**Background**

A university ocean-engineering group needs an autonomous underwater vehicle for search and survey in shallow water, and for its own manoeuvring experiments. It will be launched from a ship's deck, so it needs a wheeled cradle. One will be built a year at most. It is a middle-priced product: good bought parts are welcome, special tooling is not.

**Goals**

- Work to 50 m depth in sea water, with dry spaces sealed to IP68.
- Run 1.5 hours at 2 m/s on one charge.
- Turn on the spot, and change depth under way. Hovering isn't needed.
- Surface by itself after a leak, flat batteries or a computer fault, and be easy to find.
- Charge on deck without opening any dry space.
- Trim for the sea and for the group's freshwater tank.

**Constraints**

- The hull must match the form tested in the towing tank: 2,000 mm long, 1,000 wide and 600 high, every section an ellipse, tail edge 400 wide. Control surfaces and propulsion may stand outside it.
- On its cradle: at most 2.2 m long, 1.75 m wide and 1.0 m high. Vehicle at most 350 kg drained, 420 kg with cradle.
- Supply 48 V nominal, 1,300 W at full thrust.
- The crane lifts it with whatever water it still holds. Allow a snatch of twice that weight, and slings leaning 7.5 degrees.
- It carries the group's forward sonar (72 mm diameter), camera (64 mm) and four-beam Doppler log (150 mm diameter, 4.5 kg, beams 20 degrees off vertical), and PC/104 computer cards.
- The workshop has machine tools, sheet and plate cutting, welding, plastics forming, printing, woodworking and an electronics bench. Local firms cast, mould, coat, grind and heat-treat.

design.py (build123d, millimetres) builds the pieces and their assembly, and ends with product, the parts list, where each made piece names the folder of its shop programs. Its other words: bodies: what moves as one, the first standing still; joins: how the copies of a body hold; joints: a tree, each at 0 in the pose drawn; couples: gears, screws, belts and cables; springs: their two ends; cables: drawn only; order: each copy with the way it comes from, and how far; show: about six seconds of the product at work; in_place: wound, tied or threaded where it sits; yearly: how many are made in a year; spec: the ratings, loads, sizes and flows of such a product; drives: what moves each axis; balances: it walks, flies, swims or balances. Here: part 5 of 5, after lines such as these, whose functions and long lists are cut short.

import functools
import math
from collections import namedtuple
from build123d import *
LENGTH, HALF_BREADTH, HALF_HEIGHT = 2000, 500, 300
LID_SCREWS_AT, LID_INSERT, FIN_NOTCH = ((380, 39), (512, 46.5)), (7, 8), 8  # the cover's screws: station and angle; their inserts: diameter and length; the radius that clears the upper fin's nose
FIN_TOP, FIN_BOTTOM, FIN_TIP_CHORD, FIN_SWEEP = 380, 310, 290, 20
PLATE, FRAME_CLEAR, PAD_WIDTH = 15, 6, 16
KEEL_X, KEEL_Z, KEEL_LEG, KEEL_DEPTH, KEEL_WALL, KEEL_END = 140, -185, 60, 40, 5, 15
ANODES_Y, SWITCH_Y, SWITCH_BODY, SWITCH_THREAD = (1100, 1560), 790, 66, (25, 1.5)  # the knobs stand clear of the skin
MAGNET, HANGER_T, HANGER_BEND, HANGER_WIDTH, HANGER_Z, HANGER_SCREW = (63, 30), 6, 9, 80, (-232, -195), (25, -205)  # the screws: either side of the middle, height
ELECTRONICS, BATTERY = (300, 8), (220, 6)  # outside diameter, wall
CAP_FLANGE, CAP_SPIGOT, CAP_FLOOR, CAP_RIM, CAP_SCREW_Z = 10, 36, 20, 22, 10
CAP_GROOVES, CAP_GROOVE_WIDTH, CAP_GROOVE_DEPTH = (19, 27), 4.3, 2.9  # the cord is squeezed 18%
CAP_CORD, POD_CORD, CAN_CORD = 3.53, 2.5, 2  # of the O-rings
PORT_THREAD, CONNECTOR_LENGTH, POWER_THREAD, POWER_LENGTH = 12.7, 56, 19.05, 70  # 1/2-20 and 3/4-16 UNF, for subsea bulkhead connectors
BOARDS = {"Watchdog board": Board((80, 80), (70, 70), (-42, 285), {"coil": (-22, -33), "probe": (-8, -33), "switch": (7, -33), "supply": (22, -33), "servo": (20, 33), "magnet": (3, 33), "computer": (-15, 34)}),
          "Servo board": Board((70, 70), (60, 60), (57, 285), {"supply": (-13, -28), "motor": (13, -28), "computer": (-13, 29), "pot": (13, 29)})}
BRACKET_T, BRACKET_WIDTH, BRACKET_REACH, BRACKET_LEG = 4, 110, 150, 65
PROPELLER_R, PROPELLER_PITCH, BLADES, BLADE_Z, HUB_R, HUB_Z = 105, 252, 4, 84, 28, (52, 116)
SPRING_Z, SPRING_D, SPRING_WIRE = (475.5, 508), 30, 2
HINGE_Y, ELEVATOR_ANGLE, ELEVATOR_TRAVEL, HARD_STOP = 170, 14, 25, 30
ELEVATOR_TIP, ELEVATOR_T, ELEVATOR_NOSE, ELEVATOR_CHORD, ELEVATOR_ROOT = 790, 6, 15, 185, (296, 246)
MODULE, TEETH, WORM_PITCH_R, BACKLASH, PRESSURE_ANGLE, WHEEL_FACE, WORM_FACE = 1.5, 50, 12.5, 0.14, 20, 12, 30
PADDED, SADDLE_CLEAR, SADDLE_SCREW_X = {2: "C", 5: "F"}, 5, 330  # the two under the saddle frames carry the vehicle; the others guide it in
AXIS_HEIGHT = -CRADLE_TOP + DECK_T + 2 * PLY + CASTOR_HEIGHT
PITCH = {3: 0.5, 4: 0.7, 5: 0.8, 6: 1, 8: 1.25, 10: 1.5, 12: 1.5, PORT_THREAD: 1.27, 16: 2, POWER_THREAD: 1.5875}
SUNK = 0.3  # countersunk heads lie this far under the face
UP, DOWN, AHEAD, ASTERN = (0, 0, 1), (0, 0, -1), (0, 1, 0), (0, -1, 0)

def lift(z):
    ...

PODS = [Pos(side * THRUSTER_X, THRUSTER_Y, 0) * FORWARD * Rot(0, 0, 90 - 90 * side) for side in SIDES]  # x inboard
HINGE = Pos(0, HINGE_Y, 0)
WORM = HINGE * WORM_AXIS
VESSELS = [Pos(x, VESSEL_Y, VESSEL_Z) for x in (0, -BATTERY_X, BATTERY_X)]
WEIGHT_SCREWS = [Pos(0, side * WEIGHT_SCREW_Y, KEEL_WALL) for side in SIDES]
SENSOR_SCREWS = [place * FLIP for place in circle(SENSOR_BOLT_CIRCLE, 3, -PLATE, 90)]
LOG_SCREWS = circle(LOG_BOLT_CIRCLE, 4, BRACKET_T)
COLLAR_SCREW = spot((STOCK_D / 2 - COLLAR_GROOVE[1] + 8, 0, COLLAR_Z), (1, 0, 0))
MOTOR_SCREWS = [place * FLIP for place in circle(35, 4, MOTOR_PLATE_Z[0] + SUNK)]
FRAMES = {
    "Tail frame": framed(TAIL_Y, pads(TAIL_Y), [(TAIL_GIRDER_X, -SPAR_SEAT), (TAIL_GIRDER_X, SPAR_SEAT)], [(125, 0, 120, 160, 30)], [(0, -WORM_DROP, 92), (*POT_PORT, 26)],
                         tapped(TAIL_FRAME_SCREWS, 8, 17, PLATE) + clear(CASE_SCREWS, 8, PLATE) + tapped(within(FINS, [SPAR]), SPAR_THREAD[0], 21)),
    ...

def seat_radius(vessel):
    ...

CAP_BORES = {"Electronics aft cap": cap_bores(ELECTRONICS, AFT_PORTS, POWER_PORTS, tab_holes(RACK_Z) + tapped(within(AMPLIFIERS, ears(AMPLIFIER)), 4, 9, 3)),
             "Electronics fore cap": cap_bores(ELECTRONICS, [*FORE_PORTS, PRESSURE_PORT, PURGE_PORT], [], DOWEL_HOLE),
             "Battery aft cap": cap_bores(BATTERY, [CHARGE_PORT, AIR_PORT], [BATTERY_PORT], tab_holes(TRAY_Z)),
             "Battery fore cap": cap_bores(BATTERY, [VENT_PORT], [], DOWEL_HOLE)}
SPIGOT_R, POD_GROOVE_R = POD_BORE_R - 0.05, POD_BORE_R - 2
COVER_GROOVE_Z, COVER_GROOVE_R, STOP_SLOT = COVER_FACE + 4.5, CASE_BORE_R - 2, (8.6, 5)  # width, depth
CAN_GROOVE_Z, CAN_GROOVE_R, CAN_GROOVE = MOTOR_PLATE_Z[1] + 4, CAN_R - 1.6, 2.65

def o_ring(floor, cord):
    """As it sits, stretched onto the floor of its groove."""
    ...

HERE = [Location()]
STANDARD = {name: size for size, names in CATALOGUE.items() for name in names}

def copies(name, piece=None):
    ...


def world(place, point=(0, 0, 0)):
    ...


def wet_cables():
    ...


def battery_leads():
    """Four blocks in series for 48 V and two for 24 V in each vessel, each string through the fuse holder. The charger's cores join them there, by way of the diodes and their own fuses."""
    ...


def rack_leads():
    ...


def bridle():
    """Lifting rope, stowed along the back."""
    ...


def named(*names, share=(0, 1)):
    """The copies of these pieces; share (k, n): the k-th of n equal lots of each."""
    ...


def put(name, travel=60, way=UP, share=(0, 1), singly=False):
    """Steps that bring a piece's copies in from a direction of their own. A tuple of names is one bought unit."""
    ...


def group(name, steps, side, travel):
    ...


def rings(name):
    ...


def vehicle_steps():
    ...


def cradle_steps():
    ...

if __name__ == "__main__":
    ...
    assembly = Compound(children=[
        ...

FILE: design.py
        *copies("Spinner screw, locking patch"),  # Spinner screw, locking patch
        *copies("Clamp screw, thread lock"),  # Clamp screw, thread lock
        *copies("Arm screw, thread lock"),  # Arm screw, thread lock
        *copies("Girder screw"),  # Girder screw
        *copies("Tail screw"),  # Tail screw
        *copies("Bow screw, thread lock"),  # Bow screw, thread lock
        *copies("Block screw, thread lock"),  # Block screw, thread lock
        *copies("Spine screw, thread lock"),  # Spine screw, thread lock
        *copies("Hanger screw, thread lock"),  # Hanger screw, thread lock
        *copies("Magnet screw, thread lock"),  # Magnet screw, thread lock
        *copies("Transit screw"),  # Transit screw
        *copies("Pinger screw, thread lock"),  # Pinger screw, thread lock
        *copies("Boss screw, thread lock"),  # Boss screw, thread lock
        *copies("Worm set screw, thread lock"),  # Worm set screw, thread lock
        *copies("Fin set screw, locking patch"),  # Fin set screw, locking patch
        *copies("Plate dowel"),  # Plate dowel
        *copies("Drive pin"),  # Drive pin
        *copies("Shaft pin"),  # Shaft pin
        *copies("Shear pin"),  # Shear pin
        *copies("Carrier pin"),  # Carrier pin
        *copies("Stop pin"),  # Stop pin
        *copies("Hub pin"),  # Hub pin
        *copies("Worm pin"),  # Worm pin
        *copies("Disc dowel"),  # Disc dowel
        *copies("Fin dowel"),  # Fin dowel
        *copies("Tie rod"),  # Tie rod
        *copies("Rod washer"),  # Rod washer
        *copies("Rod nut"),  # Rod nut
        *copies("Thrust washer"),  # Thrust washer
        *copies("Module nut"),  # Module nut
        *copies("Tie nut"),  # Tie nut
        *copies("Trim nut"),  # Trim nut
        *copies("Hanger nut"),  # Hanger nut
        *copies("Standoff"),  # Standoff
        *copies("Castor screw"),  # Castor screw
        *copies("Saddle screw"),  # Saddle screw
        *copies("Electronics seal", o_ring(seat_radius(ELECTRONICS) - CAP_GROOVE_DEPTH, CAP_CORD)),  # Electronics seal
        *copies("Battery seal", o_ring(seat_radius(BATTERY) - CAP_GROOVE_DEPTH, CAP_CORD)),  # Battery seal
        *copies("Cover seal", o_ring(COVER_GROOVE_R, POD_CORD)),  # Cover seal
        *copies("Pod seal", o_ring(POD_GROOVE_R, POD_CORD)),  # Pod seal
        *copies("Can seal", o_ring(CAN_GROOVE_R, CAN_CORD)),  # Can seal
    ])


# ---------------------------------------------------------------- the product

MADE = {
    ("ASA", "#f2c014 paint"): ("Lower shell", "Fore deck", "Aft deck", "Hatch cover"),
    ("PETG", "white plastic"): ("Port ledge", "Starboard ledge"),
    ("PVC", "#f2c014 paint"): ("Upper fin", "Lower fin"),
    ("PVC", "grey plastic"): ("Tail post", "Compensator piston"),
    ("aluminium 6061-T6", "#f2c014 paint"): ("Elevator", "Elevator carrier", "Clamp bar"),
    ("aluminium 6061-T6", "grey anodised aluminium"): (*FRAMES, "Side girder", "Tail girder", "Keel rail", "Lifting block", "Spine", "Electronics tube", "Battery tube", "Electronics ring", "Battery ring",
                                                       *CAP_BORES, "Bush housing", "Gear case", "Gear cover", "Motor can"),
    ("aluminium 6061-T6", "#26282e paint"): ("Duct spider", "Output cone", "Motor tube", "Pod head", "Nose cap", "Spinner", "Port propeller", "Starboard propeller"),
    ("aluminium 6061-T6", "aluminium"): ("Battery bar", "Bearing retainer", "Motor plate", "Stop hub"),
    ("aluminium 5052-H32", "aluminium"): ("Board rack", "Battery tray"),
    ("aluminium 5052-H32", "grey anodised aluminium"): ("Log bracket", "Magnet hanger"),
    ("mild steel S235", "zinc steel"): ("Drop weight",),
    ("stainless steel 316", "stainless steel"): ("Fin spar", "Lifting boss", "Arm tube", "Arm root flange", "Arm pod flange", "Propeller shaft", "Elevator stock", "Shear coupling", "Drive shaft", "Worm shaft"),  # bar is cold-drawn
    ("stainless steel 304", "stainless steel"): ("Compensator spring",),
    ("acetal (POM)", "black plastic"): ("Duct",),
    ("acetal (POM)", "white plastic"): ("Wet bush", "Stock bush", "Rack disc", "Tray disc"),
    ("foam", "#e6ded2 plastic"): ("Aft foam", "Mid foam", "Hatch foam"),  # rigid closed-cell PVC of 150 kg/m3
    ("FR4", "green"): tuple(BOARDS),
    ("plywood", "#ea7a22 paint"): ("Cradle deck", "Port deck board", "Starboard deck board", "Castor beam", *(f"Saddle {letter}" for letter in "ABCDEFG")),
    ("pine", "#ea7a22 paint"): ("Cradle rail",),
}


def threads(places, d, length, pitch=None, under=0, male=False):
    return [{"male": male, "d": d, "pitch": pitch or PITCH[d], "from": list((p * lift(-under)).position), "to": list((p * lift(-under - length)).position)} for p in places]


def bought(description, material, grams, finish=None, screwed=()):
    return {"bought": description, "material": material, "grams": grams, "finish": finish or material, **({"threads": screwed} if screwed else {})}


PORT_STUD, POWER_STUD = (threads(HERE, d, CAP_FLOOR - 1, male=True) for d in (PORT_THREAD, POWER_THREAD))
CONNECTOR = bought("subsea bulkhead connector 1/2-20 UNF, anodised aluminium shell, with O-ring and coded plug, 10 A, 30 bar", "aluminium", 60, "black rubber", PORT_STUD)
POWER_CONNECTOR = bought("subsea power connector 3/4-16 UNF, anodised aluminium shell, with O-ring and plug, 2 x 60 A and 4 x 10 A, 30 bar", "aluminium", 150, "black rubber", POWER_STUD)
MOTOR_CONNECTOR = bought("subsea motor connector 3/4-16 UNF, anodised aluminium shell, with O-ring and plug, 3 x 30 A and 5 signal pins, 30 bar", "aluminium", 150, "black rubber", POWER_STUD)
SWITCH_STUD = threads(HERE, SWITCH_THREAD[0], 22, SWITCH_THREAD[1], male=True)
THRUSTER_MOTOR = "frameless brushless motor 80 mm, 48 V 520 W, 5 N m at 1000 rpm, with Hall sensors"
GEARMOTOR = "DC planetary gear motor 42 mm, 24 V 60 W, 3200 rpm, 24:1"
POTENTIOMETER = "hollow-shaft potentiometer 5 k with two limit contacts, normally closed"
LASHING = "ratchet lashing strap, polyester webbing 56 mm"
SHAFT_SEAL = "mechanical face seal 15 mm, carbon on ceramic, NBR bellows, with spacer"
BOUGHT = {
    "Thruster stator": bought(THRUSTER_MOTOR, "steel", 1900, "copper"),
    "Thruster rotor": bought(THRUSTER_MOTOR, "steel", 880),
    "Seal seat": bought(SHAFT_SEAL, "ceramic", 9, "white plastic"),
    "Seal head": bought(SHAFT_SEAL, "stainless steel", 22),
    "Shaft circlip": {**bought("circlip DIN 471 15 x 1", "spring steel", 1, "blackened steel"), "flexible": True},
    "Compensator diaphragm": bought("rolling diaphragm 56 x 47 mm, fabric-reinforced NBR", "rubber NBR", 10, "black rubber"),
    "Oil fill valve": bought("oil filling nipple M6 with check valve, seal and cap", "stainless steel 316", 8, "stainless steel", threads(HERE, 6, 10, male=True)),
    "Rotor key": bought("parallel key DIN 6885 A 5 x 5 x 40", "steel", 8),
    "Wheel key": bought("parallel key DIN 6885 A 6 x 6 x 20", "steel", 5),
    "Worm": bought("stock worm, module 1.5, one start, pitch diameter 25, bore 12, case-hardened and ground", "case-hardening steel 16MnCr5", 110, "steel"),
    "Worm wheel": bought("stock throated worm wheel, module 1.5, 50 teeth, bore 22 with keyway, 45 N m at 130 rpm of the worm", "phosphor bronze", 480, "bronze"),
    "Stock collar": bought("set collar DIN 705 A 20", "stainless steel 316", 53, "stainless steel", threads([COLLAR_SCREW], 6, 6, under=1)),
    **dict.fromkeys((*rings("Thrust bearing"), *rings("Worm front bearing")), bought("angular-contact ball bearing 7002", "bearing steel", 15, "steel")),
    **{f"Worm rear bearing {which} ring": bought("angular-contact ball bearing 7000", "bearing steel", grams, "steel") for which, grams in (("inner", 5), ("outer", 15))},
    **{ring: {"bought": f"BEARING {number}"} for name, number in (("Front", 6000), ("Wheel", 6804)) for ring in rings(f"{name} bearing")},
    "Elevator gearmotor": bought(GEARMOTOR, "steel", 820, screwed=threads(MOTOR_SCREWS, 4, 8, under=6 - SUNK)),
    "Gearmotor shaft": bought(GEARMOTOR, "steel", 20),
    "Potentiometer": bought(POTENTIOMETER, "PA6", 14, "black plastic"),
    "Potentiometer rotor": bought(POTENTIOMETER, "PA6", 4, "black plastic"),
    "Lip seal": bought("rotary lip seal 20 x 30 x 5, NBR, pressure type 10 bar", "rubber NBR", 3, "black rubber"),
    "Battery": bought("sealed lead-acid battery 12 V 14 Ah", "ABS", 4300, "dark grey plastic"),
    "Thruster amplifier": bought("brushless servo amplifier 48 V, 12.5 A, 25 A peak, cuts out under 42 V", "aluminium", 280, "black paint"),
    "Contactor": bought("two-pole DC contactor 48 V 2 x 60 A, 24 V coil", "PA6", 280, "black plastic"),
    "Battery fuse": bought("sealed fuse holder with a 60 A and a 10 A fuse, 58 V", "PA6", 60, "black plastic"),
    "Charge fuse": bought("sealed fuse holder with two 5 A fuses, 58 V", "PA6", 30, "black plastic"),
    "Charge diodes": bought("two separate blocking diodes in a module with an insulated base, 100 V 30 A", "PA6", 30, "black plastic"),
    "Supply diodes": bought("two Schottky diodes with a common cathode in a module with an insulated base, 100 V 30 A", "PA6", 30, "black plastic"),
    "Hydrogen sensor": bought("hydrogen sensor 0 to 4%, with flame arrester, 12 V 0.5 W", "PA6", 25, "grey plastic"),
    "Recombiner": bought("hydrogen recombiner, palladium catalyst behind a flame arrester", "stainless steel", 120),
    "Bar liner": bought("rubber strip 30 x 3, CR 40 Shore, 588 long", "rubber CR", 70, "black rubber"),
    "Fore cap plug": bought("keyed 25-way socket on its bracket, with latching plug, 5 A", "PA6", 80, "grey plastic"),
    "Fuse block": bought("fuse block with 2 x 40 A and 2 x 5 A fuses", "PA6", 90, "black plastic"),
    "DC converter": bought("DC converter 24 V to 5 V and 12 V, 75 W", "aluminium", 200),
    "Inertial unit": bought("inertial unit with magnetometer 12 V 3 W", "aluminium", 600),
    "Serial card": bought("PC/104 serial card 5 V 1 W", "FR4", 90, "green plastic"),
    "Analogue and digital card": bought("PC/104 analogue and digital I/O card 5 V 2 W", "FR4", 90, "green plastic"),
    "Computer card": bought("PC/104 computer card 5 V 6 W", "FR4", 120, "green plastic"),
    "Leak probe": bought("leak probe, two pins", "PVC", 6, "grey plastic"),
    **dict.fromkeys(("Battery leak probe", "Drive leak probe"), bought("flat leak probe, two pads", "PVC", 1, "grey plastic")),
    **dict.fromkeys(("Aft connector", "Fore connector", "Charge connector", "Drive connector"), CONNECTOR),
    "Charge socket": bought("subsea in-line socket, moulded onto its lead, with sealing dummy plug and locking sleeve, 10 A, 30 bar", "rubber CR", 45, "black rubber"),
    "Tether socket": bought("subsea in-line socket, moulded onto its lead, with plug, dummy plug and locking sleeve, 10 A, 30 bar", "rubber CR", 45, "black rubber"),
    **dict.fromkeys(("Battery connector", "Power connector"), POWER_CONNECTOR),
    **dict.fromkeys(("Thruster connector", "Pod connector"), MOTOR_CONNECTOR),
    "Purge inlet": bought("hose fitting with check valve, 1/2-20 UNF with O-ring, 30 bar", "stainless steel", 55, screwed=PORT_STUD),
    "Purge coupling": bought("self-sealing bulkhead air coupling 1/2-20 UNF with pressure cap, 30 bar", "stainless steel", 95, screwed=PORT_STUD),
    "Pressure sensor": bought("pressure sensor 10 bar, 1/2-20 UNF with O-ring", "stainless steel", 95, screwed=PORT_STUD),
    "Vent valve": bought("relief valve 0.1 bar, 30 L/min, 1/2-20 UNF with O-ring", "stainless steel", 55, screwed=PORT_STUD),
    "Purge valve": bought("vacuum test and purge valve, 1/2-20 UNF with O-ring", "stainless steel", 55, screwed=PORT_STUD),
    "Cut-off switch": bought("subsea emergency stop switch M25, mushroom 40, 24 V 5 A", "stainless steel", 360, "red plastic", SWITCH_STUD),
    "Computer switch": bought("subsea rotary switch M25, wing knob, 24 V 5 A", "stainless steel", 350, "black plastic", SWITCH_STUD),
    "Sonar": bought("forward sonar 24 V 8 W, 300 m housing", "aluminium", 1400, "black plastic", threads(SENSOR_SCREWS, 6, 12, under=PLATE)),
    "Camera": bought("underwater camera 12 V 3 W, 300 m housing", "aluminium", 900, "black plastic", threads(SENSOR_SCREWS, 6, 12, under=PLATE)),
    "Doppler log": bought("Doppler velocity log, four beams, 24 V 10 W, 200 m housing", "aluminium", 4500, "black plastic", threads(LOG_SCREWS, 6, 12, under=BRACKET_T)),
    "Pinger": bought("underwater locator beacon 37.5 kHz in its mounting cradle, started by water, self-contained for 30 days", "aluminium", 220, "orange paint"),
    "Drop magnet": bought("potted holding electromagnet 63 x 30, 24 V 8 W, 1000 N, nickel-plated, with moulded lead, 10 bar", "steel", 600, "steel", threads([lift(MAGNET[1])], 8, MAGNET[1])),
    "Trim weight": bought("coated lead trim weight 4.6 kg with cast-in M6 inserts", "lead", 4570, "grey paint", threads(WEIGHT_SCREWS, 6, 16, under=KEEL_WALL)),
    "Trim disc": bought("coated lead trim disc 54 x 15", "lead", 380, "grey paint"),
    "Skin screw, locking patch": bought("wide-head shoulder screw M5 x 10, shoulder 7 x 4.2, head 22, A4", "stainless steel 316", 7, "#f2c014 paint", threads(HERE, 5, 10, male=True)),
    "Electronics liner": bought("rubber strip 15 x 3, CR 40 Shore, 950 long", "rubber CR", 56, "black rubber"),
    "Battery liner": bought("rubber strip 15 x 3, CR 40 Shore, 700 long", "rubber CR", 41, "black rubber"),
    # Each O-ring is 1 to 1.5% smaller than the floor of its groove
    **{name: bought(f"O-ring {bore} x {cord}, NBR 70", "rubber NBR", grams, "black rubber") for name, bore, cord, grams in (
        ("Electronics seal", 277, CAP_CORD, 11), ("Battery seal", 202, CAP_CORD, 8), ("Cover seal", 81, POD_CORD, 1.6), ("Pod seal", 75, POD_CORD, 1.5), ("Can seal", 52, CAN_CORD, 0.7))},
    "Tether grommet": bought("split push-in grommet 25 x 6, EPDM", "rubber EPDM", 6, "black rubber"),
    "Arm grommet": bought("split push-in grommet 34 x 10, EPDM", "rubber EPDM", 14, "black rubber"),
    **dict.fromkeys(("Anode", "Vessel anode"), bought("zinc disc anode 60 mm", "zinc", 290)),
    "Small anode": bought("zinc disc anode 30 mm", "zinc", 38),
    **dict.fromkeys(("Hatch spacer", "Sensor spacer"), bought("spacer tube 6.4 x 10 x 40", "stainless steel 316", 15, "stainless steel")),
    "Ledge insert": bought("heat-set threaded insert M5, 7 x 8", "stainless steel 316", 1, "stainless steel", threads([lift(-SUNK)], 5, LID_INSERT[1])),
    "Hatch washer": bought("wide washer 6.4 x 18 x 1.6", "stainless steel 316", 3, "stainless steel"),
    "Plug seal": bought("bonded seal 6.7 x 11 x 1, steel ring with NBR lip", "stainless steel 316", 0.5, "stainless steel"),
    "Tether clip": bought("rubber-lined cable clamp, P-clip 6 mm", "stainless steel 316", 6, "stainless steel"),
    "Socket clip": bought("rubber-lined cable clamp, P-clip 20 mm", "stainless steel 316", 12, "stainless steel"),
    "Lifting eye": bought("swivel lifting point M16 on a neck of 22, coated steel, 1500 kg for pull from any side", "steel", 440, "zinc steel", threads(HERE, 16, 26, male=True)),
    "Castor": bought("braked swivel castor 100 mm, 200 kg", "steel", 950, "dark grey paint"),
    **{f"Saddle pad {letter}": bought("rubber strip 25 x 6", "rubber", 140, "black rubber") for letter in PADDED.values()},
    "Strap": bought(LASHING, "fabric", 190, "#9a5a40 fabric"),
    "Strap ratchet": bought(LASHING, "steel", 750, "zinc steel"),
}


def pairs(first, second, kind):
    """Joins between the copies of two pieces; the more numerous are shared out evenly."""
    many, few = sorted((named(first), named(second)), key=len, reverse=True)
    return [[copy, few[k * len(few) // len(many)], kind] for k, copy in enumerate(many)]


JOINS = {
    "weld": [("Arm tube", "Arm root flange"), ("Arm tube", "Arm pod flange")],
    "press": [("Thrust bearing inner ring", "Propeller shaft"), ("Front bearing outer ring", "Pod head"), ("Seal seat", "Output cone"), ("Seal head", "Propeller shaft"),
              ("Wet bush", "Duct spider"), ("Drive pin", "Propeller shaft"), ("Stock bush", "Bush housing"), ("Wheel bearing outer ring", "Gear cover"), ("Lip seal", "Gear cover"),
              ("Worm rear bearing outer ring", "Gear case"), ("Worm front bearing inner ring", "Worm shaft"), ("Worm pin", "Worm"), ("Plate dowel", "Gear case"), ("Hub pin", "Stop hub"), ("Stop pin", "Stop hub"),
              ("Shaft pin", "Shear coupling"), ("Shear pin", "Shear coupling"), ("Carrier pin", "Elevator carrier"), ("Potentiometer rotor", "Drive shaft"), ("Standoff", "Board rack"),
              ("Module nut", "Board rack"), ("Trim nut", "Keel rail"), ("Hanger nut", "Keel rail"), ("Tether grommet", "Aft deck"), ("Arm grommet", "Side girder")],
    # The rotor is keyed, and slides on with retaining compound
    "glue": [("Thruster stator", "Motor tube"), ("Thruster rotor", "Propeller shaft"), ("Compensator piston", "Compensator diaphragm"), ("Port ledge", "Aft deck"), ("Starboard ledge", "Aft deck"),
             ("Leak probe", "Board rack"), ("Battery leak probe", "Battery aft cap"), ("Drive leak probe", "Motor can"),
             ("Electronics ring", "Electronics tube"), ("Battery ring", "Battery tube"), ("Electronics liner", "Electronics tube"), ("Battery liner", "Battery tube"), ("Bar liner", "Battery bar"),
             *[(f"Saddle pad {letter}", f"Saddle {letter}") for letter in PADDED.values()], *[("Cradle rail", f"Saddle {letter}") for letter in "BCDEFG"]],
    "rests": [("Lower shell", f"Saddle pad {letter}") for letter in PADDED.values()],
    "tie": [("Strap", "Fore deck")],
}
CLAMPS = [[copy, f"{end} {half}-1", "clamp"] for copy, end in zip(named("Electronics liner", "Battery liner"), ("Aft", "Fore") * len(VESSELS)) for half in ("saddle frame", "bow")]
CLAMPS += [[socket, clip, "clamp"] for socket, clip in zip(named("Charge socket", "Tether socket"), named("Socket clip"))]
DOWELS = [[dowel, holder, "press"] for dowel, holder in zip(named("Fin dowel", "Disc dowel"), named("Upper fin", "Lower fin", "Electronics fore cap", "Battery fore cap"))]
DOWELS += [[insert, ledge, "press"] for insert, ledge in zip(named("Ledge insert"), ("Port ledge-1", "Port ledge-1", "Starboard ledge-1", "Starboard ledge-1"))]
TURNING = ("Propeller shaft", "Thruster rotor", "Rotor key", "Thrust bearing inner ring", "Front bearing inner ring", "Shaft circlip", "Seal head", "Thrust washer", "Drive pin", "Spinner", "Spinner screw, locking patch")
A4 = {"material": "stainless steel 316", "finish": "stainless steel"}
PROPELLERS = ("port propeller", "starboard propeller")

product = {
    "name": "Autonomous underwater vehicle",
    "yearly": 1,
    "pieces": {**{name: {"folder": name.lower().replace(" ", "_"), "material": material, "finish": finish} for (material, finish), names in MADE.items() for name in names},
               **BOUGHT, **{name: {"bought": size, **A4} for name, size in STANDARD.items()}},
    "bodies": {
        "hull": [],
        **{name: named(name.capitalize()) + named(*TURNING, share=(k, 2)) for k, name in enumerate(PROPELLERS)},
        "elevators": named("Drive shaft", "Worm wheel", "Wheel key", "Stop hub", "Hub pin", "Stop pin", "Potentiometer rotor", "Wheel bearing inner ring", "Shear coupling", "Shaft pin", "Shear pin", "Elevator stock",
                           "Stock collar", "Collar screw, thread lock", "Carrier pin", "Elevator carrier", "Clamp bar", "Clamp screw, thread lock", "Elevator")
        + named("Small anode", "Small anode screw, locking patch", share=(1, 2)),
        "worm": named("Worm", "Worm shaft", "Worm pin", "Worm set screw, thread lock", "Gearmotor shaft", "Worm rear bearing inner ring", "Worm front bearing inner ring"),
    },
    "joins": [join for kind, couples in JOINS.items() for couple in couples for join in pairs(*couple, kind)] + CLAMPS + DOWELS,
    "joints": [*[{"name": name, "type": "hinge", "on": "hull", "moves": name, "at": world(pod * lift(BLADE_Z)), "axis": AHEAD} for name, pod in zip(PROPELLERS, PODS)],
               {"name": "elevators", "type": "hinge", "on": "hull", "moves": "elevators", "at": world(HINGE), "axis": (1, 0, 0), "range": [ELEVATOR_ANGLE - ELEVATOR_TRAVEL, ELEVATOR_ANGLE + ELEVATOR_TRAVEL]},
               {"name": "worm", "type": "hinge", "on": "hull", "moves": "worm", "at": world(WORM), "axis": AHEAD}],
    "couples": [{"follows": "worm", "drive": "elevators", "ratio": -TEETH, "between": ["Worm-1", "Worm wheel-1"]}],
    "drives": [*[{"joint": name, "by": named("Thruster stator", "Thruster rotor", share=(k, 2)), "rated": 5, "peak": 10, "speed": 6000} for k, name in enumerate(PROPELLERS)],
               {"joint": "elevators", "by": named("Elevator gearmotor", "Gearmotor shaft"), "rated": 40, "peak": 44, "speed": 16, "brake": True}],  # no brake is fitted: the worm locks itself
    "balances": True,
    "springs": [{"copy": copy, "from": ["hull", world(pod * lift(SPRING_Z[0]))], "to": ["hull", world(pod * lift(SPRING_Z[1]))]} for copy, pod in zip(named("Compensator spring"), PODS)],
    # Each string is fused in its battery vessel against a shorted cable (60 A, 10 A), and more closely in the fuse block (40 A, 5 A). No current can pass from one vessel into the other.
    # 48 V drive rails, one a side: four blocks, through a 60 A connector, their fuse and their own pole of the contactor to that side's amplifier (12.5 A rated, 25 A peak).
    #   Each amplifier feeds its stator and reads its Hall sensors by one cable through the arm, with a 30 A plug at either end and slack to draw the pod off.
    # 24 V rail: two blocks in each vessel, which meet behind the supply diodes. It feeds the watchdog board and, by the computer switch, the DC converter, sonar and Doppler log.
    #   The watchdog board switches the contactor's coil (0.2 A) and the servo board's supply (2 A rated, 2.7 A peak), both through the cut-off switch.
    #   It reads four leak probes in parallel: one in each vessel and one in the elevator drive, by spare cores of their cables.
    #   It feeds the drop magnet (0.35 A) by an output of its own. A leak, flat batteries, a heartbeat that stays away or a dead board let the weight go, which trebles the lift.
    #   The transit screw is taken out before each launch, once the magnet holds. The pinger needs no lead.
    #   The servo board drives the elevator gearmotor and reads the potentiometer, whose limit contacts each break one direction.
    # 5 V and 12 V from the DC converter: the three cards, inertial unit, pressure sensor and camera. The data of sonar, Doppler log and tether end on the serial card.
    # Each battery vessel is charged at 3.5 A from its socket under the opening, through a blocking diode and a 5 A fuse for each string, so that socket and lead are dead in the sea.
    #   Meanwhile 20 L/min of air go through it from the coupling beside that to the vent valve, which keeps hydrogen under 1%.
    #   The charger feeds and reads the hydrogen sensor, and stops above that; the recombiner takes up what the cells give off afterwards.
    "cables": wet_cables() + battery_leads() + rack_leads() + bridle(),
    # The pods are filled with oil through the valves below, bled at the plugs on top and pumped up to half stroke; the gear case is greased. Neither oil nor grease is a piece
    "order": cradle_steps() + group("vehicle", vehicle_steps(), UP, 200) + put("Strap ratchet", 20) + [{"put": named("Strap"), "in_place": "tied"}],
    "show": [{"move": {"port propeller": -540, "starboard propeller": 540, "elevators": ELEVATOR_ANGLE + ELEVATOR_TRAVEL}, "seconds": 1.6, "steady": True},
             {"move": {"port propeller": -1620, "starboard propeller": 1620, "elevators": ELEVATOR_ANGLE - ELEVATOR_TRAVEL}, "seconds": 3.2, "steady": True},
             {"move": {"port propeller": -2160, "starboard propeller": 1080, "elevators": ELEVATOR_ANGLE}, "seconds": 1.6, "steady": True}],
    # The mass is an estimate: about 300 kg dry, which is 1% less than the sea water that it displaces, and up to 70 kg of cradle. The watts are at full thrust; the hours are those asked for at 2 m/s, which takes half of the watts; the lead-acid blocks miss them.
    # The elevators are loaded at 25 degrees and 2 m/s, and the main eye with twice the weight of the flooded hull as it is snatched from the sea, on a sling that leans 7.5 degrees.
    # The hull floods: the IP number is that of the vessels, pods and gear case
    "spec": {"grams": 370000, "size": [2 * ELEVATOR_TIP, LENGTH, AXIS_HEIGHT + FIN_TOP], "volts": 48, "watts": 1300, "run_hours": 1.5, "ip": 68, "depth_m": 50,
             "loads": [{"joint": "elevators", "newton_metres": 30}, {"on": "Lifting eye-1", "newtons": 10000, "way": (0, 0.13, 0.99)}, {"on": "Lifting eye-2", "newtons": 2000, "way": UP}]},
}
